Riders of a middleweight motorcycle need a left engine cover that keeps feet and clothes out of the front sprocket and chain. It also supports the gear shift shaft and carries the clutch release. It must turn a loose chain away from the crankcase and push rod. Owners set clutch play with the cover fitted.

Interfaces, from the push rod's axis (x forward, y up, mm):
- Crankcase M6 screws: (-85.5, -88), (-10, 96.5), (2, -65), (-76.5, 103). The first two have 8 H8 locating holes, 7 mm deep.
- Shift shaft, 12 e8: (-42, -59.5).
- Sprocket: (-67, 10.5). Its chain runs out to 50.7 mm radius and leaves rearward.
- Push rod: 8 mm across.
- Clutch cable, at the lower front corner: 2 mm wire, 5 mm nipple, 7 mm ferrule.

The maker has machining, welding, sheet-metal, foundry, forging and heat-treatment shops, and suppliers of plastic and rubber mouldings, sintered parts, extrusions, springs, plating and standard hardware.

| Need | Target or limit |
|---|---|
| Volume | 40,000 a year |
| Outline | 270 × 230 mm |
| Reach from joint face | 70 mm outward, 12 mm inward |
| Mass, without engine screws | 1.2 kg |
| Rod thrust | 1,000 N working; 1,500 N without yielding |
| Rod lift, after 0.25 to 0.5 mm of play | at least 1.7 mm |
| Cable | at most 220 N and 25 mm of travel |
| Rod end, with tolerance and wear | 15 to 16.5 mm outside joint face |
| Gap to running chain | at least 4 mm |
| Shift shaft play | at most 0.10 mm |
| Surroundings | spray, grit, chain oil, 90 °C |

## Design

**What the clutch and chain ask**

The rod needs 1.7 mm of lift after up to 0.5 mm of play, so the release must give at least 2.2 mm. I take 2.4 mm. The 1,000 N thrust pushes the release outward, and the cover must lead it back to the four screws. The chain guard has to pass close to the release, because the sprocket's axis is only 68 mm from the rod's.

**Turning a cable pull into rod lift**

1. *Balls between ramps.* Three 6 mm balls on a 22 mm circle roll between two plates. A 35° turn gives 2.4 mm, so the slope is atan(2.4 / (11 × 0.611)) = 19.7°. A sliding thread of the same slope and radius is simpler. At a friction of 0.1, though, its efficiency is tan 19.7° / tan 25.4° = 75%. It would need 161 / 0.75 = 215 N at the cable before any other loss, which leaves only 5 N under the 220 N limit.

2. *A 36 mm arm.* At the end of the stroke the wire meets the arm at about 50°, so the effective arm is 27.6 mm. With 130 N from the return spring, the pull without friction is 1,130 × 11 × 0.357 / 27.6 = 161 N. Friction brings it to an estimated 195 N. A 30 mm arm would raise that to about 234 N. A 45 mm arm would take about 25.4 mm of cable. Both miss the brief; 36 mm takes 20.3 mm.

3. *Two like ramp plates.* Tracks cut straight into the cover would save a plate, but aluminium would dent under 377 N per ball. Both plates are therefore 3 mm case-hardened 16MnCr5. Coining each track pushes a peg out behind it. The fixed plate's pegs sit in the cover's web and take its torque; the moving plate is turned over and keyed to the hub by three flats.

4. *A hub guided at two places.* Its 31.92 mm head runs in a 32 mm bore and its 11.92 mm stem in a 12 mm collar. It is soft C10C, so that its rim can be staked over the lever.

5. *Return and stops.* The ramps are too steep to lock, so the clutch springs drive the release home. Behind the web, a spring compressed from 22 to 13.5 mm gives about 100 N. That is 100 × 11 × 0.357 / 36 = 11 N at the cable before friction, enough to keep the wire taut. A notched plate on the stem meets three cast lugs at both ends of the stroke, so the balls do not reach the ends of their tracks.

**Reaching the adjustment from outside**

6. An M6 adjuster runs through the stem, and its hard tip meets the rod 15.7 mm outside the joint face. It moves 1 mm in and 1.5 mm out, and a thin nut locks it on the stem's end. An oval cap, flush with the outer face, covers both.

**Keeping the chain off the release**

7. *A separate steel guide.* A cast wall would need no screws. But the guide passes 9.8 mm from the release axis, and the hub, 16 mm in radius, has to go in past it. A cast wall would also stand 10.5 mm above the joint face, in the way of the cutter that mills it. The guide is a 2 mm S355 band of 56 mm inside radius, on three M5 screws.

8. *Clearance over the lever.* At full lift the lever's head comes within about 1 mm of the band's lower edge. The guide therefore goes on after the release and comes off before it.

**One casting for shaft, thrust and cable**

9. *Die-cast A380 with 3 mm walls and mostly 3 mm ribs.* A steel pressing would need its pillars, bearing seats and cable stop welded on and then machined. The casting includes them all, and ribs tie the pillars, release boss and shift boss together.

10. *The cable stop is on the cover.* The sheath's push and the wire's pull then balance within it. The seat points at the clevis within 3° in plan over the whole stroke, with 3 mm of metal behind it.

11. *Shift shaft.* It runs in an H7 bore behind a 12 × 22 × 7 seal.

12. *Location.* Two hollow dowels stand 6 mm out of the cover, and the engine's screws pass through them.

**Making**

- Cover: pressure die cast, which suits 40,000 a year. It needs draft (1.5° in most places), even walls and one slide for the cable block. The guide's bosses are cored from outside, as solid 14 mm bosses would tend to be porous. Faces, bores and threads are machined from the inside in one set-up; the cable seat is drilled in a jig.
- Access cap: die-cast A380, polished; a shallow drafted tray.
- Ramp plates: blanked, coined, trimmed, pierced and hardened.
- Chain guide: blanked, then curved and flanged in one stroke, trimmed, pierced and zinc plated. Its legs open toward the punch.
- Lever, clevis, cage and stop plate: stamped, with round corners; the clevis is then folded.
- Hub, adjuster and clevis rivet: cold headed. The hub's journals are ground and the adjuster's tip is hardened.
- Dowels: turned from tube. Return spring: coiled, with closed ends. Grease seal: moulded in nitrile.
- Bought: balls, shaft seal, circlip, locknut, M5 screws and spring lock washers.

**Assembly**

1. Press the dowels and shaft seal into the cover.
2. Lay in the fixed ramp, pegs down.
3. Stake the balls into their cage; grease and lay in this set, then the moving ramp.
4. Stretch the grease seal over the boss.
5. Aside, stake the lever to the hub and rivet on the clevis.
6. Lower this group through the seal until its key enters the moving ramp.
7. From outside, fit the return spring, stop plate and circlip, then the adjuster and locknut.
8. Screw on the chain guide, with its lock washers, and then the access cap.

**Check against the brief**

| Target | Verdict |
|---|---|
| 40,000 a year | met by the chosen processes; tooling not costed |
| Outline 270 × 230 mm | met: 245 × 205 mm |
| Reach 70 / 12 mm | met: 62 / 10.5 mm, the latter at the guide |
| Mass 1.2 kg | met: about 1.0 kg |
| Thrust 1,000 / 1,500 N | to be tested; the adjuster's nose sees 1,500 / 18.1 = 83 MPa, but the web's bending needs a proof load |
| Lift 1.7 mm | to be tested: 2.4 − 0.5 = 1.9 mm at the most play, less the cover's flex under load |
| Cable 220 N | to be tested: 195 N estimated, 202 N if key play is used up at the stop |
| Cable travel 25 mm | met: 20.3 mm, about 22 mm with key play at both stops |
| Rod end 15 to 16.5 mm | met: the tip can be set from 14.7 to 17.2 mm, which leaves room for 0.5 mm of play |
| Chain gap 4 mm | met: 56 − 50.7 = 5.3 mm on the arc, or 4.8 mm if the guide shifts in its 6 mm screw holes |
| Loose chain, feet and clothes | to be tested: the cover spans the whole chain circle, but the opening at the rear and the guide's strength against a thrown chain aren't proved |
| Shaft play 0.10 mm | met: 0.077 mm at the limits of H7 and e8 |
| Spray, grit, oil, 90 °C | to be tested; nitrile seals suit oil and this heat, but the access cap has no gasket and may need one to keep grit from the stem |

Trade-offs, with what they leave open:
- Cable force depends on clean grease. At 70% efficiency it would be 161 / 0.7 = 230 N, over the limit. Unless tests with dirty grease rule that out, the arm must grow to about 39 mm, for 230 × 36 / 39 = 212 N and about 24 mm of cable.
- At full lift the hub's head keeps only 0.6 mm of full bearing in its bore. The stem's collar has to be able to carry the side load alone. Its edge pressure must be worked out before the die is made, and the boss made taller if it is too high.
- The dowel seats leave only 2.1 and 2.9 mm of metal to the cover's edge. If press trials crack them, the edge must move out.
- The clevis has tight folds; first samples must be checked for cracks at the wire slot, and the bend radius enlarged if there are any.
- With all play taken up, the ramps may rest on the cage's lips just before the home stop. The lips then carry only the return spring.

design.py (build123d, millimetres) builds the pieces and their assembly, and ends with product, the parts list, where each made piece names the folder of its shop programs. Its other words: bodies: what moves as one, the first standing still; joins: how the copies of a body hold; joints: a tree, each at 0 in the pose drawn; after: joints that move first; holds_by: the pair that keeps a setting, or hand, or load; stops: copies that meet at the end of a range; couples: gears, screws, belts and cables; springs: their two ends; order: each copy with the way it comes from, and how far; show: about six seconds of the product at work; stands: false if it is held, hung or bolted down; mounted: what a wall, door or bench holds; set: formed after fitting; planet: wheels on a carrier; part_of: the larger machine; yearly: how many are made in a year; spec: the ratings, loads, sizes and flows of such a product. Part 1 of 2:

FILE: design.py
"""Motorcycle sprocket cover with chain guide and ball-ramp clutch release, lying on its outer face."""
from functools import cache
from math import acos, atan2, cos, degrees, hypot, radians, sin, sqrt, tan

from build123d import *


# Cover. The origin is on the release axis, in the outer face.
WALL, DRAFT, PIN_DRAFT, BLEND, FOOT_R, ROOT = 3, 1.5, 1.8, 6, 5, 1.8
FACE = 62  # mounting face, against the crankcase
STOCK = 0.5  # on machined faces
FRONT, DECK, LEDGE = -95.5, 13, 36
FIELD_L, FIELD_W = 330, 250  # the floor is built so large, and then trimmed to the outline
OUTLINE = [(100.5, FRONT, 2.5), (101.5, -55, 8), (69, -8, 300), (45, 44, 30), (26, 60, 15), (24, 84, 45), (14, 102.4, 4), (-84, 110.2, 3), (-84.5, 97.5, 8),
           (-111, 85.8, 45), (-142.2, 85.3, 10), (-145.5, 33, 235), (-126, -50, 20), (-107, -77.5, 8), (-95, -81, 3.5), (-95, FRONT - 1, 7),
           (-78, FRONT - 1, 10), (-68, FRONT, 10)]  # x, y, radius
DECK_EDGE = [(-137.5, 35.5, 38.5), (90, -165, 20), (-220, -165, 20), (-220, 165, 20), (220, 165, 20), (220, 58, 20), (-48, 58, 40)]  # at its foot
DISH_SLOPE = 40  # the dish that it leaves is round at the sprocket, and flares toward the release
BACK_SLOPE = [(71, 5, 0), (95, LEDGE, 4.5), (140, LEDGE, 0)]  # y, z, radius: from the deck up to the ledge
SHELF = [(45, WALL, 0), (56.5, WALL, BLEND), (81, LEDGE, 12), (140, LEDGE, 0)]  # the steeper slope to the right of the cross rib
RIDGE_AT, RIDGE_SKEW, RIDGE_R, BANK_SLOPE, SKIRT_SLOPE = (0, -69.5, 33.2), -2.5, 5, 66, 20  # the bank rises from the floor to the skirt
SCOOP = [(-190, 0, 0), (-78, 0, 9), (-69, -7, 6), (-53, -7, 6), (-33, 0, 30), (190, 0, 0)]  # x, depth, radius: hollow across the skirt
LIP_H, LIP_ROOT = 1.4, 0.6
LIPS = [[(170, -130, 0), (170, -90.5, 0), (-85, -90.5, 3), (-85, -130, 0)],
        [(-170, -48, 0), (-122, -48, 3), (-141, 33, 240), (-138.2, 80.8, 7), (-111, 82, 20), (-78, 95.5, 4), (-78, 130, 0), (-170, 130, 0)]]  # beads on the rim
BACK_WALL = [(-90, 105), (-78, 104), (-73.5, 98), (-66.5, 103), (24, 95.8), (24, 112), (-90, 112)]
WALL_END = [(8, FACE + 2, 0), (9, LEDGE + 0.4, 9), (30, LEDGE + 0.4, 0), (30, FACE + 2, 0)]  # x, z, radius: it sweeps down into the shoulder
RECESS_L, RECESS_W, RECESS_H, RECESS_DRAFT = 77, 38, 11, 5  # for the access cap
DOWEL_PILLARS, PLAIN_PILLARS = [(-85.5, -88), (-10, 96.5)], [(2, -65), (-76.5, 103)]
PILLARS, PILLAR_D, WALL_POST = DOWEL_PILLARS + PLAIN_PILLARS, [17, 16, 15.5, 13.5], (-20, 99.5)
BOLT_HOLE, HEAD_POCKET, HEAD_SEAT = 7, 11, 45  # for the engine's ISO 4762 M6 cover screws
DOWEL_D, DOWEL_BORE, DOWEL_L, DOWEL_IN, DOWEL_CHAMFER = 8, 6.5, 14, 8, 0.3
DOWEL_TIGHT, DOWEL_SLIP = 0.04, 0.03  # pressed into the cover's 8 H7 seat; the free end slips into the crankcase's 8 H8 hole
DOWEL_DRILL, DOWEL_DRILL_DEPTH = 7.8, 8.6  # room under the reamer
SHIFT_AT, SHIFT_BOSS_D, SHIFT_TOP, SHIFT_NOSE = (-42, -59.5), 29, 50, 30
SHIFT_D, SEAL_D, SEAL_W = 12, 22, 7  # rotary shaft seal 12 x 22 x 7, H8 seat; H7 bore for the 12 e8 shift shaft
SEAL_SEAT = SHIFT_TOP - SEAL_W - 0.5
BOSS_D, BOSS_TOP, BORE_D, WEB_FOOT, WEB_TOP = 38, 42.5, 32, 26, 29.5  # release boss
POCKET_D, COLLAR_D, COLLAR_FOOT = 30, 15.5, 15.5  # outside the web: room for the spring, round the collar that guides the stem
LUG_AT, LUG_L, LUG_W = 11.5, 5.5, 4  # three stops for the stop plate
SPIGOT_D, SPIGOT_FOOT, NECK_D, NECK_W = 37, 38, 36, 1.6  # the neck takes the grease seal's bead
LEAD_ANGLE, SEAL_LEAD, HOLE_LEAD = 30, 1, 0.6  # lead-ins for the seals and at the mouths of the bores
SCREW_D, SCREW_HOLE, TAP_DRILL, TAP_DEPTH, DRILL_DEPTH = 5, 5.5, 4.2, 12, 13.5  # M5; the guide's holes are blind
CAP_SCREWS, CAP_BOSS_D, CAP_BOSS_TOP = [(-23, 0), (23, 0)], 10, 25.5
GUIDE_BOSS_D, GUIDE_BOSS_DRAFT, GUIDE_SEAT = 14, 0.7, 51
GUIDE_CORE_D, GUIDE_CORE_TOP = 7.5, 34.5  # the guide's bosses are cored from outside, up to a floor under their holes
POSTS = [(12.5, -63.5, 59.5, 8), (-104.5, -71.5, 48, 8), (-61, -55.2, 46, 7.5), (-28.7, -69.8, 44, 7),
         (12, -16.7, 34, 6.5), (-17, -13.5, 34, 7), (19, 10.5, 37.5, 8)]  # ejector posts, each leaning on a boss: x, y, top, diameter
TIE_SHARE, TIE_DROP = 0.8, 1  # the web that ties such a post to its boss has so much of its width, and is so much lower
FREE_POST, POST_DRAFT = (-71, -86, 58, 8), 1
RIB_W, RIB_EDGE, RIB_ROOT = 3, 1.1, 1.4
CROSS_RIB, CROSS_POST = [(-69.5, 101.5, 43.5), (-25, -1, 17)], (-65, 86.5, 48, 9)
RIBS = [[CROSS_RIB, [(13, -63.5, 53), (73, -63.5, 40)], [(-70, -85, 55), (-50, -66, 43.5)], [(-3.5, 46, 44), (-7.5, 95, 48)], [(-5.5, -17, 26), (-17, -49, 26)]],
        [[(24.5, -2, 22.5), (70, -62, 37)], [(-1, 17.5, 24), (-3.5, 46, 24)]],
        [[(23.7, -2, 23), (8.5, -62, 27)], [(48, -65, 44.5), (48, -78, 33), 4.5]]]  # top edges, and width; the ribs of one set stand apart
TIES = [[(-21.5, -46, 44), (0, -63, 46)], [(-93.5, -72, 46), (-87, -85, 46), 6], [(-33, -53, 43), (-24, -47.5, 43), 7], [(-82, -87.5, 55), (-71, -86, 55)]]  # short webs
BLOCK_AT, BLOCK_ANGLE, BLOCK_L, BLOCK_W, BLOCK_TOP = (74.5, -65), -28, 15.5, 14.5, 54.5
CABLE_Z, SHEATH_D, SHEATH_DEPTH, WIRE_HOLE = 48.5, 7.2, 5.5, 5.3  # seat for the clutch cable's 7 mm ferrule; its 5 mm nipple passes through
CABLE_SKEW, CABLE_OFFSET, CABLE_LEAD = -30, -1.5, 4  # the seat points at the clevis within 3 degrees over the whole stroke
CABLE_WEB, WINDOW_H = 3, 9  # solid metal behind the seat; beyond it the wire leaves by a face square to it
SLIDE_Y, SLIDE_W, SLIDE_DRAFT = -51, 18, 3  # a slide cores that window from behind, and a hollow under the seat
HOLLOW_X, HOLLOW = 76.2, [(-68.5, 23, 42, 6.2), (SLIDE_Y, 5.5, 42.6, 7.4)]  # y, foot, top, width: at its floor and at the slide's face
MARKS, MARK_D, MARK_H = [(59.5, -86.5), (25, 33)], 6, 0.3  # ejector marks

# Chain guide: one arc about the sprocket, between two straight legs. It stands 5 mm outside a 530 chain on 17 teeth (radius 50.7)
SPROCKET, GUIDE_R, GUIDE_T, GUIDE_W = (-67, 10.5), 56, 2, 16.5  # the band clears the lever at full lift
GUIDE_TURN, GUIDE_FROM, GUIDE_TO, GUIDE_LEGS = 15, 60, -88, (43, 62.5)  # it is pressed along its own x, which is turned so far on the cover
TAB_R, TAB_BEND, TAB_HOLE = 8, 3, 6
TABS = [(14, 0, 16.5, 23), (-66.5, 0, 16.5, 25), (GUIDE_TO, 50, 13.5, 23)]  # angle on the arc, along the leg, screw out from the inner face, width
WASHER_D, WASHER_T, WASHER_W = 9.2, 1.2, 1.8  # DIN 127 B spring lock washers under their heads
GUIDE_FOOT = GUIDE_SEAT + GUIDE_T + TAB_BEND

# Release, inside the boss. Three balls roll between two like, coined ramp plates, and the hub's stem runs through both and the web. A spring behind
# the web pulls the hub onto the balls, and so turns the lever home against its stop. A circlip keeps the whole together
BALL_D, BALL_R, TRACK_R, RAMP_GAP = 6, 11, 3.15, 2.2
SWING, LIFT = 35, 2.4
TRACK_BACK, TRACK_OUT = 2.5, 4.5  # from mid stroke: the balls never reach the deep end, and the shallow end runs out into the face
THIRDS = [0, 120, 240]  # tracks, pegs, flats and stops all repeat so, and fit rightly whichever way they are put together
RAMP_D, RAMP_T = BORE_D - 1, 3  # the plates stand clear of the bore: its pegs centre the fixed one, and the hub's key the moving one
PEG_D, PEG_H, PEG_HOLE, PEG_DEPTH = 5, 1.9, 5.2, 2.3  # the metal that leaves each track is pushed out behind it as a peg
RUN_PLAY, HUB_LEAD = 0.08, 1.2  # of the hub in both its bores; the cone that opens the grease seal's lip
RING_IN, RING_OUT, RING_DEPTH = 8.2, 13.8, 9  # the hub is hollow underneath, and bears on the moving ramp inside and outside its pegs
STEM_D, STEM_END, STEM_FLAT, FLAT_L = SHIFT_D, 8.5, 4.8, 5
KEY_D, KEY_FLAT, RIM_D, RIM_H, SOCKET_D, SOCKET_DEPTH = 14.8, 6.5, 16, 1.8, 9, 10  # socket for the engine's 8 mm push rod
CAGE_D, CAGE_T, CAGE_HOLE, CAGE_MOUTH, CAGE_LIP, STEM_HOLE = 31, 1, 6.2, 5.8, 0.45, 12.4
PLATE_D, PLATE_T, NOTCH_ROOT, KEY_PLAY = 28, 2, 11, 0.1
SPRING_D, SPRING_WIRE, SPRING_COILS, SPRING_FREE = 21, 2, 2, 22  # 100 N at rest, about 10 N at the cable; 130 N at full lift
CLIP_EDGE, CLIP_T, CLIP_GROOVE, CLIP_SLOT = 1, 1, 11.5, 1.1  # DIN 471 12 x 1
ADJUSTER_D, ADJUSTER_PITCH, ADJUSTER_L, ADJUSTER_THREAD, NOSE_D, NOSE_HOLE, STEM_THREAD = 6, 1, 42, 17, 4.8, 5, 15  # M6
TURNS_IN, TURNS_OUT = 1, 1.5  # of the adjuster, toward the push rod and away from it
SLOT_W, SLOT_H, NUT_AF, NUT_H = 1, 1.6, 10, 3

# Grease seal, lever and clevis
BOOT_D, BOOT_T, BOOT_STRETCH, BEAD_H = 40.5, 1.8, 1, 1.1
ARM, ARM_ANGLE, LEVER_Z, LEVER_T, HEAD_R, EYE_R = 36, 29, 50, 2.5, 13.5, 8.5
OFFSET_AT, OFFSET, OFFSET_ANGLE, LEVER_BEND = 18, 2, 20, 3
CLEVIS_ANGLE, CLEVIS_L, CLEVIS_W, CLEVIS_T, CLEVIS_GAP, CLEVIS_H = -85, 24.5, 12.5, 1.2, 2.9, 9.6
FLARE_AT, FLARE_ANGLE = 7.5, 30
PIN_D, PIN_PLAY, TAIL_D, TAIL_PLAY, SINK_D, RIVET_HEAD_D, RIVET_HEAD_H = 5, 0.3, 4, 0.2, 5.4, 8, 1.5
SHANK_HOLE = PIN_D - PIN_PLAY + 0.1  # the lower leaf carries the rivet's shank
COTTER_D, COTTER_AT = 2, 15.5  # for the ISO 1234 2 x 16 split pin that bars the keyhole; it is fitted with the cable, on the motorcycle
KEYHOLE_D, KEYHOLE_AT, WIRE_SLOT = 5.5, 17.5, 2.2  # takes the cable's nipple, in the lower leaf

# Access cap over the adjuster, on the outer face
CAP_PLAY, CAP_WALL, CAP_BOSS, CAP_POCKET, CAP_SEAT = 0.4, 2, 14.5, 10.5, 5

# Worked out from the sizes above
TAPER = tan(radians(DRAFT))
LEAD_TAPER = tan(radians(LEAD_ANGLE))
RAMP_FACE = WEB_TOP + RAMP_T
BALL_Z = RAMP_FACE + RAMP_GAP / 2
BALLS = [Rot(Z=ARM_ANGLE + angle) * Pos(BALL_R, 0, BALL_Z) for angle in THIRDS]
PEGS = [tuple(at.position)[:2] for at in BALLS]
SLOPE = atan2(LIFT, BALL_R * radians(SWING))
TRACK = Rot(Z=-SWING / 4) * Pos(BALL_R * (1 + cos(radians(SWING / 4))) / 2, 0, RAMP_GAP / 2 + LIFT / 4) * Rot(X=-degrees(SLOPE)) * Pos(Z=TRACK_R - BALL_D / 2)
MOVING_FACE = RAMP_FACE + RAMP_GAP
HUB_SEAT = MOVING_FACE + RAMP_T
HUB_D, HUB_T, STEM_L, KEY_L = BORE_D - RUN_PLAY, LEVER_Z - HUB_SEAT, HUB_SEAT - STEM_END, RAMP_T - 0.2
PLATE_Z = STEM_END + CLIP_EDGE + CLIP_T
LUG_FOOT = RECESS_H - 1
SPRING_L = WEB_FOOT - PLATE_Z - PLATE_T
ADJUSTER_END = STEM_END - NUT_H - TURNS_IN * ADJUSTER_PITCH - 0.2
BLOCK = Location((*BLOCK_AT, 0), BLOCK_ANGLE)
CABLE_SEAT = BLOCK * Pos(BLOCK_L / 2, CABLE_OFFSET, CABLE_Z) * Rot(Z=CABLE_SKEW) * Rot(Y=90) * Pos(Z=-SHEATH_DEPTH)
MOUTHS = [(*SHIFT_AT, SHIFT_TOP, SEAL_D, SEAL_LEAD), (0, 0, BOSS_TOP, BORE_D, HOLE_LEAD), (0, 0, WEB_TOP, STEM_D, HOLE_LEAD),
          (*SHIFT_AT, SEAL_SEAT, SHIFT_D, HOLE_LEAD), *[(*at, FACE, DOWEL_D, HOLE_LEAD) for at in DOWEL_PILLARS]]  # x, y, z, diameter, depth
PIVOT = Rot(Z=ARM_ANGLE) * Pos(ARM, 0, LEVER_Z + LEVER_T / 2 - OFFSET) * Rot(Z=CLEVIS_ANGLE - ARM_ANGLE)
SOCKET_FLOOR = HUB_T + LEVER_T + RIM_H - SOCKET_DEPTH
TUBE_D = 2 * KEY_FLAT - 0.2
TUBE_H = RIM_H * (RIM_D ** 2 - SOCKET_D ** 2) / (TUBE_D ** 2 - SOCKET_D ** 2)
OFFSET_RUN = (OFFSET - (2 * LEVER_BEND + LEVER_T) * (1 - cos(radians(OFFSET_ANGLE)))) / sin(radians(OFFSET_ANGLE))
FLARE_RUN = ((CLEVIS_H - CLEVIS_GAP) / 2 - CLEVIS_T - 3 * CLEVIS_T * (1 - cos(radians(FLARE_ANGLE)))) / sin(radians(FLARE_ANGLE))
BOX_RUN = CLEVIS_L - FLARE_AT - 2 * CLEVIS_T - 3 * CLEVIS_T * sin(radians(FLARE_ANGLE)) - FLARE_RUN * cos(radians(FLARE_ANGLE))
LEVER_PATH = [(OFFSET_AT, -OFFSET_ANGLE, LEVER_BEND), (OFFSET_RUN, OFFSET_ANGLE, LEVER_BEND),
              (ARM - OFFSET_AT - (2 * LEVER_BEND + LEVER_T) * sin(radians(OFFSET_ANGLE)) - OFFSET_RUN * cos(radians(OFFSET_ANGLE)), 0, 0)]
LEAF_PATH = [(FLARE_AT, FLARE_ANGLE, CLEVIS_T), (FLARE_RUN, -FLARE_ANGLE, CLEVIS_T), (BOX_RUN, -90, CLEVIS_T), (CLEVIS_H / 2 - 2 * CLEVIS_T, 0, 0)]
UP, DOWN = (Align.CENTER, Align.CENTER, Align.MIN), (Align.CENTER, Align.CENTER, Align.MAX)
CUT, COMMON = Mode.SUBTRACT, Mode.INTERSECT


def on_guide(angle, along=0):
    """A place on the guide's inner face, at an angle on its arc and so far along the leg that leaves there; x points outward."""
    return Rot(Z=angle) * Pos(GUIDE_R, -along)


GUIDE = Location((*SPROCKET, 0), GUIDE_TURN)
TAB_HOLES = [on_guide(angle, along) * Pos(out, 0) for angle, along, out, _ in TABS]
GUIDE_SCREWS = [tuple((GUIDE * at).position)[:2] for at in TAB_HOLES]


def rounded(corners):
    """A face through corners (x, y, radius)."""
    with BuildLine(mode=Mode.PRIVATE) as line:
        FilletPolyline([c[:2] for c in corners], radius=[c[2] for c in corners], close=True)
    face = Face(line.wire())
    return face if face.normal_at().Z > 0 else -face


def revolved(corners):
    """A solid about z, from the corners (radius, z) or (radius, z, edge radius) of its section."""
    with BuildPart() as part:
        with BuildSketch(Plane.XZ):
            add(rounded([(*c, 0)[:3] for c in corners]))
        revolve(axis=Axis.Z)
    return part.part


def under(line, sunk):
    """The face under a blended line, which is sunk by so much."""
    face = rounded([(line[0][0], -FACE, 0), *line, (line[-1][0], -FACE, 0)])
    return Face(face.outer_wire().offset_2d(-sunk, Kind.INTERSECTION)) if sunk else face


def cone(x, y, tip, d, base=-0.5, edge=0, draft=DRAFT):
    """A drafted post or core pin, d across at its tip."""
    return Pos(x, y) * revolved([(0, base), (d / 2 + abs(tip - base) * tan(radians(draft)), base), (d / 2, tip, edge), (0, tip)])


def lead_in(x, y, top, d, depth):
    """The cone that a chamfer mill takes from the mouth of a hole."""
    return Pos(x, y, top - depth) * Cone(d / 2, d / 2 + depth * LEAD_TAPER, depth, align=UP)


def three_flats(d, flat):
    """A round section with three flats, so far from its axis."""
    with BuildSketch(mode=Mode.PRIVATE) as section:
        Circle(d / 2)
        RegularPolygon(flat, 3, major_radius=False, rotation=60, mode=COMMON)
    return section.sketch


def rib(a, b, width=RIB_W):
    """A drafted, round-topped rib under the line from a to b."""
    a, b = Vector(a), Vector(b)
    high = max(a.Z, b.Z)
    top = Plane(a, z_dir=(b - a).cross(Vector(0, 0, 1)).cross(b - a))
    with BuildPart() as web:
        with BuildSketch():
            SlotCenterPoint(((a.X + b.X) / 2, (a.Y + b.Y) / 2), (b.X, b.Y), width + 2 * high * TAPER)
        extrude(amount=high + 4, taper=DRAFT)
        split(bisect_by=top, keep=Keep.BOTTOM)
        fillet(web.faces().filter_by(top).edges().filter_by(lambda e: e.center().Z > 1), RIB_EDGE)
    return web.part


def post_web(x, y, top, d):
    """The web that fills the clefts between a post and the nearest boss."""
    way = min((Vector(boss) - Vector(x, y) for boss in [(0, 0), SHIFT_AT, *PILLARS, *GUIDE_SCREWS]), key=abs)
    post = Vector(x, y, top - TIE_DROP)
    return rib(post, post + way.normalized() * d / 2, TIE_SHARE * d)


def bank(sunk):
    """The skirt with its scoop, and the steep bank behind it."""
    with BuildPart() as front:
        with BuildSketch(Plane(Pos(RIDGE_AT) * Rot(X=90 - SKIRT_SLOPE))):
            add(under(SCOOP, sunk))
        extrude(amount=FIELD_W / 2, both=True)
        face = Plane(Location(RIDGE_AT, RIDGE_SKEW) * Rot(X=-BANK_SLOPE)).offset(-sunk)
        split(bisect_by=face, keep=Keep.BOTTOM)
        fillet(front.faces().filter_by(face).edges().filter_by(lambda e: e.center().Z > DECK), RIDGE_R - sunk)
    return front.part


def slope(line, sunk):
    with BuildPart() as rise:
        with BuildSketch(Plane.YZ):
            add(under(line, sunk))
        extrude(amount=FIELD_L, both=True)
    return rise.part


def shelf(sunk):
    """The slope between the cross rib and the cover's right edge."""
    a, b = map(Vector, CROSS_RIB)
    across = Vector(a.Y - b.Y, b.X - a.X, 0).normalized()
    return slope(SHELF, sunk).split(Plane(a + across * sunk, z_dir=across - Vector(0, 0, 0.06)))


def deck(sunk):
    """The cover's bottom, and the deck that stands on it round the dish."""
    with BuildPart() as bottom:
        with Locations((0, 0, WALL - sunk)):
            Box(2 * FIELD_L, 2 * FIELD_W, FACE, align=DOWN)
        with BuildSketch(Plane.XY.offset(WALL - sunk)):
            add(rounded(DECK_EDGE))
            offset(amount=-sunk * tan(radians(DISH_SLOPE / 2)))
        extrude(amount=DECK - WALL, taper=90 - DISH_SLOPE)
        fillet(bottom.faces().sort_by(Axis.Z)[-1].edges(), BLEND + 2 - sunk)
        fillet(bottom.faces().sort_by(SortBy.AREA)[-2].inner_wires()[0].edges(), BLEND + 2 + sunk)
        Box(FIELD_L, FIELD_W, FACE, mode=COMMON)
    return bottom.part


@cache
def floor(sunk):
    """All that lies below the inner face, or below a face so much lower: WALL gives the outer face."""
    grow = WALL - sunk
    with BuildPart() as solid:
        add(deck(sunk))
        add([slope(BACK_SLOPE, sunk), bank(sunk)])
        fillet(solid.edges(Select.NEW).filter_by_position(Axis.X, 1 - FIELD_L / 2, FIELD_L / 2 - 1).filter_by_position(Axis.Z, -1, DECK + 2), FOOT_R + sunk)
        add(shelf(sunk))
        with BuildSketch(Plane.XY.offset(-1)):
            SlotOverall(RECESS_L + 2 * grow + 2, RECESS_W + 2 * grow + 2)
        pad = extrude(amount=RECESS_H + grow + 1, taper=RECESS_DRAFT, mode=Mode.PRIVATE)
        add(pad.solid().fillet(0.8 + grow / 3, pad.edges().group_by(Axis.Z)[-1]))
        if grow:
            fillet(solid.edges(Select.NEW), ROOT + 0.7)
        Box(FIELD_L, FIELD_W, 2 * FACE, mode=COMMON)
    return solid.solid()


def cable_block():
    """The round-topped block on the tail, which takes the push of the cable's sheath."""
    with BuildPart() as block:
        with BuildSketch():
            Rectangle(BLOCK_L + 2 * BLOCK_TOP * TAPER, BLOCK_W + 2 * BLOCK_TOP * TAPER)
        extrude(amount=BLOCK_TOP, taper=DRAFT)
        fillet(block.edges().group_by(Axis.Z)[-1].filter_by(Axis.X), BLOCK_W / 2 - 0.5)
        fillet([e for e in block.edges() if abs(e.center().X) > BLOCK_L / 2 - 1 and e.center().Z > 1], 1.5)
    return BLOCK * block.part


def block_hollows():
    """The hollow under the cable's seat, and the window for the wire."""
    with BuildPart() as hollow:
        for y, foot, top, width in HOLLOW:
            with BuildSketch(Plane((HOLLOW_X, y, (foot + top) / 2), x_dir=(1, 0, 0), z_dir=(0, 1, 0))):
                RectangleRounded(width, top - foot, 1.5)
        loft()
        fillet(hollow.edges().group_by(Axis.Y)[0], 1)
    with BuildPart() as window:
        with BuildSketch(Plane((BLOCK_AT[0], SLIDE_Y, CABLE_Z), x_dir=(1, 0, 0), z_dir=(0, -1, 0))):
            Rectangle(SLIDE_W, WINDOW_H)
        extrude(amount=SLIDE_W, taper=SLIDE_DRAFT)
        split(bisect_by=Plane(BLOCK * Plane.ZX.location).offset(-1))
        split(bisect_by=Plane(CABLE_SEAT * Pos(Z=-CABLE_WEB)), keep=Keep.BOTTOM)
        fillet(window.edges() - window.edges().group_by(Axis.Y)[-1], 0.8)
    return [hollow.part, window.part]


def rooted(shapes, radius=ROOT):
    """Bosses or ribs that stand apart, with fillets at their roots which run out just under the inner face."""
    with BuildPart() as group:
        add(floor(0.1))
        add(shapes)
        fillet(group.edges(Select.NEW), radius)
    return group.part

def spring_pocket():
    """The room behind the web, round the collar and between the three lugs."""
    with BuildPart() as pocket:
        add(cone(0, 0, WEB_FOOT, POCKET_D, base=LUG_FOOT, edge=1.5))
        add(cone(0, 0, COLLAR_FOOT, COLLAR_D, base=WEB_TOP, edge=0.5, draft=1), mode=CUT)
        fillet(pocket.edges(Select.NEW), 0.5)
        with BuildSketch(Plane.XY.offset(LUG_FOOT)):
            with PolarLocations(LUG_AT + LUG_L / 2, 3, ARM_ANGLE):
                RectangleRounded(LUG_L, LUG_W, 0.6)
        extrude(amount=WEB_TOP - LUG_FOOT, taper=-DRAFT, mode=CUT)
        fillet([e for e in pocket.edges(Select.NEW) if e.center().Z > RECESS_H], 0.5)
    return pocket.part


@cache
def outside():
    """All that lies below the outer face, with the pockets that are cored from that side for the screws, the shift shaft and the spring."""
    with BuildPart() as space:
        add(floor(WALL))
        add([cone(*at, HEAD_SEAT, HEAD_POCKET, edge=0.5) for at in (DOWEL_PILLARS[0], PLAIN_PILLARS[0])])
        add([cone(*at, GUIDE_CORE_TOP, GUIDE_CORE_D, edge=1) for at in GUIDE_SCREWS])
        add(cone(*SHIFT_AT, SEAL_SEAT - WALL, SHIFT_BOSS_D - 2 * WALL, edge=1))
        add(cone(*SHIFT_AT, SHIFT_NOSE, SHIFT_D + 5, base=SEAL_SEAT, edge=1), mode=CUT)
        add(spring_pocket())
    return space.part


def rim_lips():
    """The low beads along the front edge and round the sprocket side."""
    with BuildPart() as lips:
        with BuildSketch():
            add([rounded(corners) for corners in LIPS])
        extrude(amount=FACE, taper=DRAFT)
        add(floor(-LIP_H), mode=COMMON)
    return lips.solids()


def back_wall():
    with BuildPart() as wall:
        with BuildSketch(Plane.XY.offset(LEDGE - 10)):
            add(rounded([(*p, 2) for p in BACK_WALL]))
        extrude(amount=FACE + STOCK - LEDGE + 10, taper=DRAFT)
    return wall.part


def core_pins():
    """The hollows that are cored from the inside, with stock for drill and mill."""
    with BuildPart() as cores:
        add(cone(0, 0, WEB_TOP + STOCK, BORE_D - 1.8, base=FACE, edge=1))
        add(cone(*SHIFT_AT, SEAL_SEAT + STOCK, SEAL_D - 1.4, base=FACE, edge=0.8))
        for places, d, low, high in [(PILLARS, BOLT_HOLE, LEDGE - 2 * WALL, FACE),
                                     ([SHIFT_AT], SHIFT_D, SHIFT_NOSE, SEAL_SEAT),
                                     ([(0, 0)], STEM_D, COLLAR_FOOT, WEB_TOP),
                                     (GUIDE_SCREWS, TAP_DRILL, GUIDE_SEAT - 2 * TAP_DRILL, GUIDE_SEAT),
                                     (CAP_SCREWS, TAP_DRILL, RECESS_H, CAP_BOSS_TOP)]:
            tip = d - STOCK - 2 * (high - low + 1) * tan(radians(PIN_DRAFT))
            add([cone(*at, low - 1, tip, base=high + 1, draft=PIN_DRAFT) for at in places])
    return cores.part


@cache
def inside():
    """The floor with all that stands on it, within the drafted outline. It is solid underneath."""
    release_boss, shift_boss = cone(0, 0, BOSS_TOP + STOCK, BOSS_D), cone(*SHIFT_AT, SHIFT_TOP, SHIFT_BOSS_D, edge=1.5)
    pillars = [cone(*at, FACE + STOCK, d) for at, d in zip(PILLARS, PILLAR_D)]
    guide_bosses = [cone(*at, GUIDE_SEAT, GUIDE_BOSS_D, edge=0.5, draft=GUIDE_BOSS_DRAFT) for at in GUIDE_SCREWS]
    cap_bosses = [cone(*at, CAP_BOSS_TOP, CAP_BOSS_D, edge=0.8) for at in CAP_SCREWS]
    posts = [cone(*WALL_POST, FACE + STOCK, 7), *[cone(*post, edge=0.6, draft=POST_DRAFT) for post in [FREE_POST, *POSTS]]]
    webs = [post_web(*post) for post in POSTS] + [post_web(*at, CAP_BOSS_TOP, CAP_BOSS_D) for at in CAP_SCREWS]
    with BuildPart() as body:
        add(floor(0))
        add(rooted(rim_lips(), LIP_ROOT))
        add([cone(*at, FACE, MARK_D) & Pos(Z=MARK_H) * floor(0) for at in MARKS])
        add(rooted([release_boss, shift_boss, cable_block(), *pillars], ROOT + 0.4))
        add(rooted([back_wall(), *guide_bosses, *cap_bosses]))
        add(rooted(posts, ROOT - 0.4))
        for lines in RIBS:
            add(rooted([rib(*line) for line in lines], RIB_ROOT))
        add([cone(*CROSS_POST, edge=0.6), *webs, *[rib(*line) for line in TIES]])
        with BuildSketch(Plane.XZ.offset(-FIELD_W / 2)):
            add(rounded(WALL_END))
        extrude(amount=FIELD_W / 4, mode=CUT)
        add([core_pins(), *block_hollows()], mode=CUT)
        with BuildSketch(Plane.XY.offset(-1)):
            add(rounded(OUTLINE))
        extrude(amount=FACE + 5, taper=DRAFT, mode=COMMON)
    return body.part


def make_cover():
    """The casting, less all that is milled, drilled, reamed and tapped."""
    with BuildPart() as cuts:
        with Locations((0, 0, FACE)):
            Box(FIELD_L, FIELD_W, 2 * STOCK, align=UP)
        for places, d, low, high in [(PILLARS, BOLT_HOLE, 0, FACE),
                                     (DOWEL_PILLARS, DOWEL_DRILL, FACE - DOWEL_DRILL_DEPTH, FACE), (DOWEL_PILLARS, DOWEL_D, FACE - DOWEL_IN, FACE),
                                     ([SHIFT_AT], SHIFT_D, 0, SEAL_SEAT), ([SHIFT_AT], SEAL_D, SEAL_SEAT, FACE),
                                     (GUIDE_SCREWS, SCREW_D, GUIDE_SEAT - TAP_DEPTH, FACE), (GUIDE_SCREWS, TAP_DRILL, GUIDE_SEAT - DRILL_DEPTH, FACE),
                                     (CAP_SCREWS, SCREW_D, 0, SPIGOT_FOOT - 1), ([(0, 0)], STEM_D, 0, WEB_TOP), (PEGS, PEG_HOLE, WEB_TOP - PEG_DEPTH, WEB_TOP),
                                     ([(0, 0)], BORE_D, WEB_TOP, FACE), ([(0, 0)], BOSS_D + 2, SPIGOT_FOOT, FACE)]:
            with Locations(*[(*at, low) for at in places]):
                Cylinder(d / 2, high - low, align=UP)
        add(revolved([(BORE_D / 2, SPIGOT_FOOT), (NECK_D / 2, SPIGOT_FOOT), (NECK_D / 2, SPIGOT_FOOT + NECK_W), (SPIGOT_D / 2, SPIGOT_FOOT + NECK_W),
                      (SPIGOT_D / 2, BOSS_TOP - SEAL_LEAD), (SPIGOT_D / 2 - SEAL_LEAD * LEAD_TAPER, BOSS_TOP), (BORE_D / 2, BOSS_TOP)]), mode=CUT)
        add([lead_in(*mouth) for mouth in MOUTHS])
        with Locations(CABLE_SEAT):
            Cylinder(SHEATH_D / 2, SHEATH_DEPTH + CABLE_LEAD, align=UP)
            Cone(0, SHEATH_D / 2, 0.3 * SHEATH_D, align=DOWN)
            Cylinder(WIRE_HOLE / 2, CABLE_WEB + 1, align=DOWN)
    with BuildPart() as cover:
        add(inside())
        add(outside(), mode=CUT)
        add(cuts.part, mode=CUT)
    return cover.part


def strip(start, steps, t, way=(1, 0)):
    """The edge view of a bent strip t thick, from start on its middle line: steps are (straight, turn, inside radius)."""
    with BuildLine(mode=Mode.PRIVATE) as middle:
        here, way = Vector(start), Vector(way)
        for run, turn, r in steps:
            last = Line(here, here + way * run) if run else None
            if turn:
                last = JernArc(here + way * run, way, r + t / 2, turn)
            here, way = last @ 1, last % 1
    with BuildSketch(mode=Mode.PRIVATE) as band:
        trace(middle.edges(), t)
    return band.sketch


def tab_outline(angle, out, width):
    """A guide tab round its screw hole. It points along x, and runs on through the band's inner face at x = -out."""
    root, half = GUIDE_T + TAB_BEND - out, width / 2
    lean = atan2(half, root) - acos(TAB_R / hypot(root, half))
    x, y = TAB_R * cos(lean), TAB_R * sin(lean)
    run = 2 * GUIDE_T + TAB_BEND + 1
    skew = run * tan(radians((angle + 45) % 90 - 45))  # through the bend its sides lie along the trimming cams
    with BuildSketch(mode=Mode.PRIVATE) as tab:
        with BuildLine():
            Polyline((x, y), (root, half), (root - run, skew + half), (root - run, skew - half), (root, -half), (x, -y))
            ThreePointArc((x, -y), (TAB_R, 0), (x, y))
        make_face()
    return tab.face()


def along_guide(corners, more=0):
    """A section (out from the inner face, z, radius) that runs down one leg, round the arc and out along the other."""
    start, end = (Plane(on_guide(angle) * Plane.XZ.location) * rounded(corners) for angle in (GUIDE_FROM, GUIDE_TO))
    with BuildPart() as band:
        extrude(start, -GUIDE_LEGS[0] - more)
        revolve(end, Axis.Z, GUIDE_FROM - GUIDE_TO)
        extrude(end, GUIDE_LEGS[1] + more)
    return band.part


def make_chain_guide():
    """A curved band with a flange, of which three tabs are left."""
    t, top, flange = GUIDE_T, GUIDE_FOOT + GUIDE_W, 30
    with BuildPart() as guide:
        add(along_guide([(0, top, 0), (0, GUIDE_SEAT, TAB_BEND + t), (flange, GUIDE_SEAT, 0), (flange, GUIDE_SEAT + t, 0), (t, GUIDE_SEAT + t, TAB_BEND), (t, top, 0)]))
        with BuildSketch(Plane.XY.offset(GUIDE_FOOT)):
            Rectangle(FIELD_L, FIELD_W)
            for (angle, _, out, width), at in zip(TABS, TAB_HOLES):
                with Locations(at):
                    add(tab_outline(angle, out, width), mode=CUT)
                    Circle(TAB_HOLE / 2)
        extrude(amount=-GUIDE_W, mode=CUT)
    return guide.part


def tracks():
    """Three round-bottomed grooves in a face at z = 0; each rises by half the lift over half the swing."""
    with BuildPart(mode=Mode.PRIVATE) as track:
        with BuildSketch():
            with Locations((0, (TRACK_BACK - TRACK_OUT) / 2)):
                SlotCenterToCenter(TRACK_BACK + TRACK_OUT, 2 * TRACK_R, rotation=90)
            split(bisect_by=Plane.YZ)
        revolve(axis=Axis.Y)
    return [Rot(Z=angle) * TRACK * track.part for angle in THIRDS]


def pegs():
    return [Pos(Z=-RAMP_T - PEG_H) * at * cone(0, 0, 0, PEG_D - 0.1, base=PEG_H + 1, edge=0.5) for at in PolarLocations(BALL_R, 3)]


def key_hole():
    return three_flats(KEY_D + 2 * KEY_PLAY, KEY_FLAT + KEY_PLAY)


def make_ramp_plate():
    """Its track face is z = 0. The fixed plate sets its pegs in the web; the moving one, turned over, is keyed to the hub by three flats."""
    with BuildPart() as ramp:
        with BuildSketch():
            Circle(RAMP_D / 2)
            add(key_hole(), mode=CUT)
        extrude(amount=-RAMP_T)
        add(pegs())
        add(tracks(), mode=CUT)
    return ramp.part


def hub_profile(stock=0):
    """The hub's stem, lower key and hollow head, from the stem's end up; stock is for grinding."""
    stem, r, lean = (STEM_D - RUN_PLAY) / 2 + stock, HUB_D / 2 + stock, RING_DEPTH * TAPER
    return [(0, -STEM_L, 0), (stem, -STEM_L, 0.3), (stem, -KEY_L, 0.2), (KEY_D / 2, -KEY_L, 0.4), (KEY_D / 2, 0, 0), (RING_IN, 0, 0), (RING_IN + lean, RING_DEPTH, 2),
            (RING_OUT - lean, RING_DEPTH, 2), (RING_OUT, 0, 0), (r - HUB_LEAD * LEAD_TAPER, 0, 0), (r, HUB_LEAD, 0), (r, HUB_T, 0.5)]


def make_release_hub(staked=True):
    """Its seat on the moving ramp is z = 0. Before staking, the rim is a tube of the same volume."""
    top = HUB_T + LEVER_T
    with BuildPart() as hub:
        add(revolved([*hub_profile(), (0, HUB_T)]))
        with BuildSketch():
            Circle(RING_IN)
            add(three_flats(KEY_D + 1, KEY_FLAT), mode=CUT)
        extrude(amount=-KEY_L, mode=CUT)
        with BuildSketch(Plane.XY.offset(HUB_T)):
            add(three_flats(KEY_D, KEY_FLAT))
        extrude(amount=LEVER_T)
        with Locations((0, 0, top)):
            Cylinder(*((RIM_D / 2, RIM_H) if staked else (TUBE_D / 2, TUBE_H)), align=UP)
        with Locations((0, 0, SOCKET_FLOOR)):
            Cylinder(SOCKET_D / 2, top, align=UP, mode=CUT)
        fillet(hub.edges().filter_by_position(Axis.Z, SOCKET_FLOOR, SOCKET_FLOOR), 0.5)
        if staked:
            fillet(hub.edges().group_by(Axis.Z)[-1], 0.6)
        with Locations(Pos(Z=-STEM_L) * Rot(X=180)):
            CounterBoreHole(NOSE_HOLE / 2, ADJUSTER_D / 2, STEM_THREAD, STEM_L + top)
        with BuildSketch(Plane.XY.offset(-STEM_L)):
            Circle(STEM_D)
            add(three_flats(STEM_D, STEM_FLAT), mode=CUT)
        extrude(amount=FLAT_L, mode=CUT)
        with BuildSketch(Plane.XY.offset(CLIP_EDGE - STEM_L)):
            Circle(STEM_D)
            Circle(CLIP_GROOVE / 2, mode=CUT)
        extrude(amount=CLIP_SLOT, mode=CUT)
    return hub.part


def make_cage(staked=True):
    """Its middle is z = 0. On both faces a ring punch stakes up a lip round each hole, which shuts the ball in."""
    r, face = CAGE_HOLE / 2, CAGE_T / 2
    lip = revolved([(r, face), (r + 0.35, face), (r + 0.1, face + CAGE_LIP), (CAGE_MOUTH / 2, face + CAGE_LIP)])
    groove = revolved([(r + 0.35, face), (r + 0.45, face - 0.3), (r + 1.15, face)])
    with BuildPart() as cage:
        Cylinder(CAGE_D / 2, CAGE_T)
        Hole(STEM_HOLE / 2)
        with PolarLocations(BALL_R, 3):
            Hole(r)
            if staked:
                with Locations(Rot(X=0), Rot(X=180)):
                    add(lip)
                    add(groove, mode=CUT)
    return cage.part


def plate_outline():
    """A disc with three notches, each wider than a lug by the swing."""
    side = LUG_W / 2 + (PLATE_Z + PLATE_T + LIFT - LUG_FOOT) * TAPER
    flanks = [(NOTCH_ROOT - 1, -side), (PLATE_D, -side), *[Vector(x, side).rotate(Axis.Z, SWING) for x in (PLATE_D, NOTCH_ROOT - 1)]]
    with BuildSketch(mode=Mode.PRIVATE) as plate:
        Circle(PLATE_D / 2)
        with PolarLocations(0, 3):
            Polygon(*flanks, align=None, mode=CUT)
        Circle(NOTCH_ROOT)
        fillet(plate.vertices(), 0.8)
    return plate.sketch


def plate_hole():
    return three_flats(STEM_D + KEY_PLAY, STEM_FLAT + KEY_PLAY)


def make_stop_plate():
    """It seats the spring, is keyed to the stem, and meets the lugs at both ends of the stroke."""
    with BuildPart() as plate:
        with BuildSketch():
            add(plate_outline())
            add(plate_hole(), mode=CUT)
        extrude(amount=PLATE_T)
    return plate.part


def make_return_spring():
    with BuildPart() as spring:
        Cylinder(SPRING_D / 2, SPRING_L, align=UP)
        Hole(SPRING_D / 2 - SPRING_WIRE)
    return spring.part


def lever_outline(arm):
    lean = acos((HEAD_R - EYE_R) / arm)
    x, y = cos(lean), sin(lean)
    with BuildSketch(mode=Mode.PRIVATE) as outline:
        with BuildLine():
            head = ThreePointArc((HEAD_R * x, HEAD_R * y), (-HEAD_R, 0), (HEAD_R * x, -HEAD_R * y))
            eye = ThreePointArc((arm + EYE_R * x, EYE_R * y), (arm + EYE_R, 0), (arm + EYE_R * x, -EYE_R * y))
            Line(head @ 0, eye @ 0)
            Line(head @ 1, eye @ 1)
        make_face()
    return outline.face()


def make_lever():
    with BuildPart() as lever:
        with BuildSketch(Plane.XZ):
            add(strip((-ARM, LEVER_T / 2), [(ARM, 0, 0), *LEVER_PATH, (ARM, 0, 0)], LEVER_T))
        extrude(amount=ARM, both=True)
        with BuildSketch():
            add(lever_outline(ARM))
            add(key_hole(), mode=CUT)
            with Locations((ARM, 0)):
                Circle(PIN_D / 2, mode=CUT)
        extrude(amount=ARM, both=True, mode=COMMON)
    return lever.part

def make_clevis():
    """The rivet's axis is z, the cable leaves along x."""
    t = CLEVIS_T
    with BuildPart() as clevis:
        with BuildSketch(Plane.XZ):
            add(strip((-CLEVIS_W, (CLEVIS_GAP + t) / 2), [(CLEVIS_W, 0, 0), *LEAF_PATH], t))
            mirror(about=Plane.XZ)
        extrude(amount=CLEVIS_W, both=True)
        with BuildSketch():
            with Locations((CLEVIS_L, 0)):
                SlotCenterToCenter(2 * CLEVIS_L, CLEVIS_W)
        extrude(amount=CLEVIS_H, both=True, mode=COMMON)
        with BuildSketch():
            Circle(SHANK_HOLE / 2)
            with Locations((KEYHOLE_AT, 0)):
                Circle(KEYHOLE_D / 2)
                Rectangle(CLEVIS_L, WIRE_SLOT, align=(Align.MIN, Align.CENTER))
        extrude(amount=-CLEVIS_H, mode=CUT)
        with Locations((CLEVIS_L, 0, 0)):
            Cylinder(WIRE_SLOT / 2, 4 * t, rotation=(0, 90, 0), mode=CUT)
        with Locations((0, 0, CLEVIS_GAP / 2 + t)):
            CounterSinkHole(TAIL_D / 2, SINK_D / 2, t, 90)
        with Locations((COTTER_AT, 0)):
            Cylinder(COTTER_D / 2, CLEVIS_H, align=UP, mode=CUT)
    return clevis.part


def rivet_profile(staked):
    head, shoulder, top, r = -CLEVIS_GAP / 2 - CLEVIS_T, CLEVIS_GAP / 2, CLEVIS_GAP / 2 + CLEVIS_T, TAIL_D / 2
    sink, thin = SINK_D / 2 - r, r - TAIL_PLAY / 2
    tip = shoulder + (r ** 2 * CLEVIS_T + sink ** 2 * (r + sink / 3)) / thin ** 2
    tail = [(r, shoulder), (r, top - sink), (r + sink, top), (0, top)] if staked else [(thin, shoulder), (thin, tip), (0, tip)]
    return [(0, head - RIVET_HEAD_H), (RIVET_HEAD_D / 2 - 0.5, head - RIVET_HEAD_H), (RIVET_HEAD_D / 2, head - RIVET_HEAD_H + 0.5), (RIVET_HEAD_D / 2, head),
            ((PIN_D - PIN_PLAY) / 2, head), ((PIN_D - PIN_PLAY) / 2, shoulder), *tail]


def make_clevis_rivet(staked=True):
    """Staked flush in the upper leaf, where its tail swells to fill the hole."""
    return revolved(rivet_profile(staked))


def adjuster_profile(thread=ADJUSTER_D):
    r, nose = thread / 2, NOSE_D / 2
    return [(0, 0), (r, 0), (r, ADJUSTER_THREAD), (nose, ADJUSTER_THREAD + 1), (nose, ADJUSTER_L - 0.3), (nose - 0.3, ADJUSTER_L), (0, ADJUSTER_L)]


def make_adjuster():
    """Its slotted end is z = 0; its hard nose meets the push rod at the bottom of the socket."""
    with BuildPart() as adjuster:
        add(revolved(adjuster_profile()))
        Box(ADJUSTER_D + 1, SLOT_W, SLOT_H, align=UP, mode=CUT)
    return adjuster.part


def make_dowel():
    with BuildPart() as dowel:
        Cylinder((DOWEL_D + DOWEL_TIGHT) / 2, DOWEL_IN - DOWEL_CHAMFER, align=UP)
        Cylinder((DOWEL_D - DOWEL_SLIP) / 2, DOWEL_L, align=UP)
        ends = dowel.edges().filter_by(GeomType.CIRCLE).sort_by(Axis.Z)
        chamfer([ends[0], ends[-1]], DOWEL_CHAMFER)
        Hole(DOWEL_BORE / 2)
    return dowel.part


def make_grease_seal():
    """A beaded skirt that is stretched over the boss, whose top is z = 0, and a lip on the hub."""
    foot = SPIGOT_FOOT + 0.3 - BOSS_TOP
    grip, bead, lip = ((d - BOOT_STRETCH) / 2 for d in (SPIGOT_D, NECK_D, HUB_D))
    return revolved([(bead, foot + 0.5), (grip, foot), (BOOT_D / 2, foot), (BOOT_D / 2, BOOT_T, 1.2), (lip + 1.5, BOOT_T), (lip + 0.6, BOOT_T + 1),
                     (lip, BOOT_T + 1), (lip, BOOT_T + 0.2), (lip + 1.2, 0), (grip, 0), (grip, foot + BEAD_H), (bead, foot + BEAD_H)])


def cap_body():
    with BuildPart() as body:
        with BuildSketch():
            grow = 2 * (RECESS_H * tan(radians(RECESS_DRAFT)) - CAP_PLAY)
            SlotOverall(RECESS_L + grow, RECESS_W + grow)
        extrude(amount=RECESS_H, taper=RECESS_DRAFT)
        fillet(body.edges().group_by(Axis.Z)[-1], 0.6)
    return body.part


def cap_pockets():
    return [cone(*at, CAP_SEAT, CAP_POCKET, edge=0.3, draft=3) for at in CAP_SCREWS]


def make_access_cap():
    """A shallow oval tray, flush with the outer face, with two pockets for the screw heads."""
    with BuildPart() as hollow:
        with BuildSketch(Plane.XY.offset(RECESS_H)):
            SlotOverall(RECESS_L - 2 * (CAP_PLAY + CAP_WALL), RECESS_W - 2 * (CAP_PLAY + CAP_WALL))
        extrude(amount=CAP_WALL + 0.5 - RECESS_H, taper=3)
        add([cone(*at, RECESS_H, CAP_BOSS, draft=3) for at in CAP_SCREWS], mode=CUT)
        fillet(hollow.edges().group_by(Axis.Z)[0], 1)
    with BuildPart() as cap:
        add(cap_body())
        add([hollow.part, *cap_pockets()], mode=CUT)
        add([cone(*at, CAP_SEAT - 0.5, SCREW_HOLE, base=RECESS_H + 1, draft=3) for at in CAP_SCREWS], mode=CUT)
    return cap.part


def make_shaft_seal():
    r, h, w = SHIFT_D / 2, (SEAL_D - SHIFT_D) / 2, SEAL_W
    case = [(0.93, 0), (1, 0.1), (1, 0.9), (0.93, 1), (0.76, 1), (0.72, 0.95), (0.72, 0.28)]
    lip = [(0.3, 0.28), (0.25, 0.42), (0.3, 0.56), (0.3, 0.76), (0.36, 0.8), (0.36, 0.88), (0.3, 0.95), (0.23, 0.95), (0, 0.72), (0.205, 0.28), (0.22, 0)]
    return revolved([(r + a * h, b * w) for a, b in case] + [(r + a * w, b * w) for a, b in lip])


def make_screw(length):
    """ISO 7045 M5, pan head with a cross recess."""
    with BuildPart() as screw:
        with BuildSketch(Plane.XZ):
            with BuildLine():
                Polyline((0, 3.7), (0, -length), (SCREW_D / 2, -length), (SCREW_D / 2, 0), (4.75, 0), (4.75, 1.6))
                ThreePointArc((4.75, 1.6), (2.7, 3.2), (0, 3.7))
            make_face()
        revolve(axis=Axis.Z)
        with BuildSketch(Plane.XY.offset(1.2)):
            Rectangle(2, 1)
        with BuildSketch(Plane.XY.offset(4)):
            Rectangle(5.4, 1.1)
        wing = loft(mode=Mode.PRIVATE)
        add([wing, Rot(Z=90) * wing], mode=CUT)
    return screw.part


def make_lock_washer():
    """DIN 127 B M5, pressed flat."""
    with BuildPart() as washer:
        Cylinder(WASHER_D / 2, WASHER_T, align=UP)
        Hole(WASHER_D / 2 - WASHER_W)
        with Locations(Location((WASHER_D / 2, 0, WASHER_T / 2), (30, 0, 0))):
            Box(WASHER_D / 2, 0.3, 4 * WASHER_T, mode=CUT)
    return washer.part


def make_locknut():
    with BuildPart() as nut:
        with BuildSketch():
            RegularPolygon(NUT_AF / 2, 6, major_radius=False)
            Circle(ADJUSTER_D / 2, mode=CUT)
        extrude(amount=NUT_H)
    return nut.part


def make_circlip():
    """DIN 471 12 x 1, as it sits in its groove."""
    inner, lug, back, gap, wide, eye = CLIP_GROOVE / 2, 3.3, 1.8, 3.3, 3.4, 1.7
    across = (gap + wide) / 2
    with BuildPart() as ring:
        with BuildSketch() as flat:
            with Locations((0, 0.2 * back)):
                Circle(inner + 0.8 * back)
            with Locations((0, -0.6 * inner)):
                Rectangle(gap + 2 * wide, inner + lug, align=(Align.CENTER, Align.MAX))
            Circle(inner + lug, mode=COMMON)
            Circle(inner, mode=CUT)
            Rectangle(gap, inner + 2 * lug, align=(Align.CENTER, Align.MAX), mode=CUT)
            fillet(flat.vertices(), 0.15 * back)
            with Locations(*[(x, -sqrt((inner + lug - eye) ** 2 - across ** 2)) for x in (-across, across)]):
                Circle(eye / 2, mode=CUT)
        extrude(amount=CLIP_T)
    return ring.part


if __name__ == "__main__":
    dowel, ramp, ball = make_dowel(), make_ramp_plate(), Sphere(BALL_D / 2)
    washer, guide_screw, cap_screw = make_lock_washer(), make_screw(12), make_screw(20)
    assembly = Compound(children=[
        Location((0, 0, 0)) * make_cover(),  # Cover-1
        *[Location((*at, FACE - DOWEL_IN)) * dowel for at in DOWEL_PILLARS],  # Dowel
        Location((*SHIFT_AT, SEAL_SEAT)) * make_shaft_seal(),  # Shaft seal-1
        GUIDE * make_chain_guide(),  # Chain guide-1
        *[Location((*at, GUIDE_SEAT + GUIDE_T), 90) * washer for at in GUIDE_SCREWS],  # Spring lock washer
        *[Location((*at, GUIDE_SEAT + GUIDE_T + WASHER_T), 30) * guide_screw for at in GUIDE_SCREWS],  # Guide screw
        Location((0, 0, RAMP_FACE), ARM_ANGLE) * ramp,  # Ramp plate-1
        Location((0, 0, BALL_Z), ARM_ANGLE) * make_cage(),  # Cage-1
        *[at * ball for at in BALLS],  # Ball
        Location((0, 0, BOSS_TOP)) * make_grease_seal(),  # Grease seal-1
        Location((0, 0, MOVING_FACE), ARM_ANGLE) * Rot(X=180) * ramp,  # Ramp plate-2
        Location((0, 0, HUB_SEAT), ARM_ANGLE) * make_release_hub(),  # Release hub-1
        Location((0, 0, LEVER_Z), ARM_ANGLE) * make_lever(),  # Lever-1
        PIVOT * make_clevis(),  # Clevis-1
        PIVOT * make_clevis_rivet(),  # Clevis rivet-1
        Location((0, 0, PLATE_Z + PLATE_T)) * make_return_spring(),  # Return spring-1
        Location((0, 0, PLATE_Z), ARM_ANGLE) * make_stop_plate(),  # Stop plate-1
        Location((0, 0, STEM_END + CLIP_EDGE), ARM_ANGLE + 90) * make_circlip(),  # Circlip-1
        Location((0, 0, ADJUSTER_END)) * make_adjuster(),  # Adjuster-1
        Location((0, 0, STEM_END - NUT_H)) * make_locknut(),  # Locknut-1
        Location((0, 0, 0)) * make_access_cap(),  # Access cap-1
        *[Location((*at, CAP_SEAT), (180, 0, 0)) * cap_screw for at in CAP_SCREWS],  # Cap screw
    ])

ON_AXIS = {"at": [0, 0, BALL_Z], "axis": [0, 0, 1]}
LEAD = -360 * LIFT / SWING
SWIVEL = [-22, 250]
IN_LINE, PULLED = {"release": 0, "swivel": 24}, {"release": -SWING, "swivel": 64}  # the clevis points at the cable block
SPIN = -hypot(BALL_R, LIFT / radians(SWING)) / (BALL_D / 2)
product = {
    "name": "Motorcycle sprocket cover with clutch release",
    "yearly": 40000,
    "part_of": "motorcycle engine",
    "stands": False,
    "mounted": ["Cover-1"],
    "pieces": {
        "Cover": {"folder": "cover", "material": "aluminium A380", "finish": "cast aluminium"},
        "Access cap": {"folder": "access_cap", "material": "aluminium A380", "finish": "polished aluminium"},
        "Dowel": {"folder": "dowel", "material": "mild steel S235", "finish": "blackened steel"},
        "Chain guide": {"folder": "chain_guide", "material": "structural steel S355", "finish": "zinc steel"},
        "Lever": {"folder": "lever", "material": "structural steel S355", "finish": "blackened steel"},
        "Clevis": {"folder": "clevis", "material": "structural steel S355", "finish": "blackened steel"},
        "Clevis rivet": {"folder": "clevis_rivet", "material": "cold-heading steel C10C", "finish": "blackened steel", "set": True},
        "Release hub": {"folder": "release_hub", "material": "cold-heading steel C10C", "finish": "blackened steel", "set": True,
                        "threads": [{"male": False, "d": ADJUSTER_D, "pitch": ADJUSTER_PITCH, "from": [0, 0, -STEM_L], "to": [0, 0, STEM_THREAD - STEM_L]}]},
        "Ramp plate": {"folder": "ramp_plate", "material": "case-hardening steel 16MnCr5", "finish": "blackened steel"},
        "Cage": {"folder": "cage", "material": "steel DC01", "finish": "blackened steel", "set": True},
        "Stop plate": {"folder": "stop_plate", "material": "structural steel S355", "finish": "zinc steel"},
        "Return spring": {"folder": "return_spring", "material": "spring steel", "finish": "blackened steel"},
        "Adjuster": {"folder": "adjuster", "material": "case-hardening steel 16MnCr5", "finish": "blackened steel",
                     "threads": [{"male": True, "d": ADJUSTER_D, "pitch": ADJUSTER_PITCH, "from": [0, 0, 0], "to": [0, 0, ADJUSTER_THREAD]}]},
        "Grease seal": {"folder": "grease_seal", "material": "rubber NBR", "finish": "black rubber"},
        "Shaft seal": {"bought": "rotary shaft seal 12 x 22 x 7, type A, nbr", "material": "rubber", "finish": "black rubber", "grams": 4.1},
        "Ball": {"bought": "BALL 6"},
        "Circlip": {"bought": "shaft circlip DIN 471 12 x 1, groove 11.5 x 1.1", "material": "spring steel", "finish": "blackened spring steel", "grams": 0.5},
        "Locknut": {"bought": "ISO4035 M6"},
        "Spring lock washer": {"bought": "spring lock washer M5, DIN 127 B, 5.1 x 9.2 x 1.2", "material": "zinc steel", "finish": "zinc steel", "grams": 0.36},
        "Guide screw": {"bought": "ISO7045 M5x12"},
        "Cap screw": {"bought": "ISO7045 M5x20"},
    },
    "bodies": {"frame": ["Cover-1"], "lever": ["Release hub-1", "Ramp plate-2", "Lever-1", "Stop plate-1", "Circlip-1"], "clevis": ["Clevis-1", "Clevis rivet-1"],
               "adjuster": ["Adjuster-1"], "locknut": ["Locknut-1"], "cage": ["Cage-1"], **{f"ball {n}": [f"Ball-{n}"] for n in (1, 2, 3)}},
    "joins": [["Dowel-1", "Cover-1", "press"], ["Dowel-2", "Cover-1", "press"], ["Shaft seal-1", "Cover-1", "press"],
              ["Grease seal-1", "Cover-1", "press"],  # stretched on, with its bead in the boss's neck
              ["Circlip-1", "Release hub-1", "snap"], ["Release hub-1", "Lever-1", "stake"], ["Clevis rivet-1", "Clevis-1", "stake"]],
    "joints": [
        # The ball tracks act as a steep screw
        {"name": "release", "type": "screw", "on": "frame", "moves": "lever", **ON_AXIS, "pitch": LEAD, "range": [-SWING, 0]},
        {"name": "swivel", "type": "hinge", "on": "lever", "moves": "clevis", "at": PIVOT.position, "axis": [0, 0, 1], "range": SWIVEL},
        # Adjuster and nut are worked with the cap unscrewed; the adjuster has its working range, and the nut, which can come off, is only slackened
        {"name": "adjust", "type": "screw", "on": "lever", "moves": "adjuster", **ON_AXIS, "pitch": ADJUSTER_PITCH, "range": [-360 * TURNS_OUT, 360 * TURNS_IN],
         "after": {"lock": -360 * TURNS_IN}, "holds_by": ["Locknut-1", "Release hub-1"]},
        {"name": "lock", "type": "screw", "on": "adjuster", "moves": "locknut", **ON_AXIS, "pitch": ADJUSTER_PITCH, "range": [-360 * TURNS_IN, 0]},
        {"name": "roll", "type": "screw", "on": "frame", "moves": "cage", **ON_AXIS, "pitch": LEAD, "range": [-SWING / 2, 0]},
        *[{"name": f"spin {n}", "type": "hinge", "on": "cage", "moves": f"ball {n}", "at": at.position, "axis": at.x_axis.direction} for n, at in enumerate(BALLS, 1)],
    ],
    "couples": [{"follows": "roll", "drive": "release", "ratio": 0.5, "between": ["Ball-1", "Ramp plate-2"], "friction": True, "planet": True},
                *[{"follows": f"spin {n}", "drive": "roll", "ratio": SPIN, "between": [f"Ball-{n}", "Ramp plate-1"], "friction": True, "planet": True} for n in (1, 2, 3)]],
    "springs": [{"copy": "Return spring-1", "from": ["frame", [0, 0, WEB_FOOT]], "to": ["lever", [0, 0, PLATE_Z + PLATE_T]]}],
    "stops": [{"joint": "release", "at": end, "between": ["Stop plate-1", "Cover-1"]} for end in (-SWING, 0)]
             + [{"joint": "swivel", "at": end, "between": ["Clevis-1", "Lever-1"]} for end in SWIVEL],
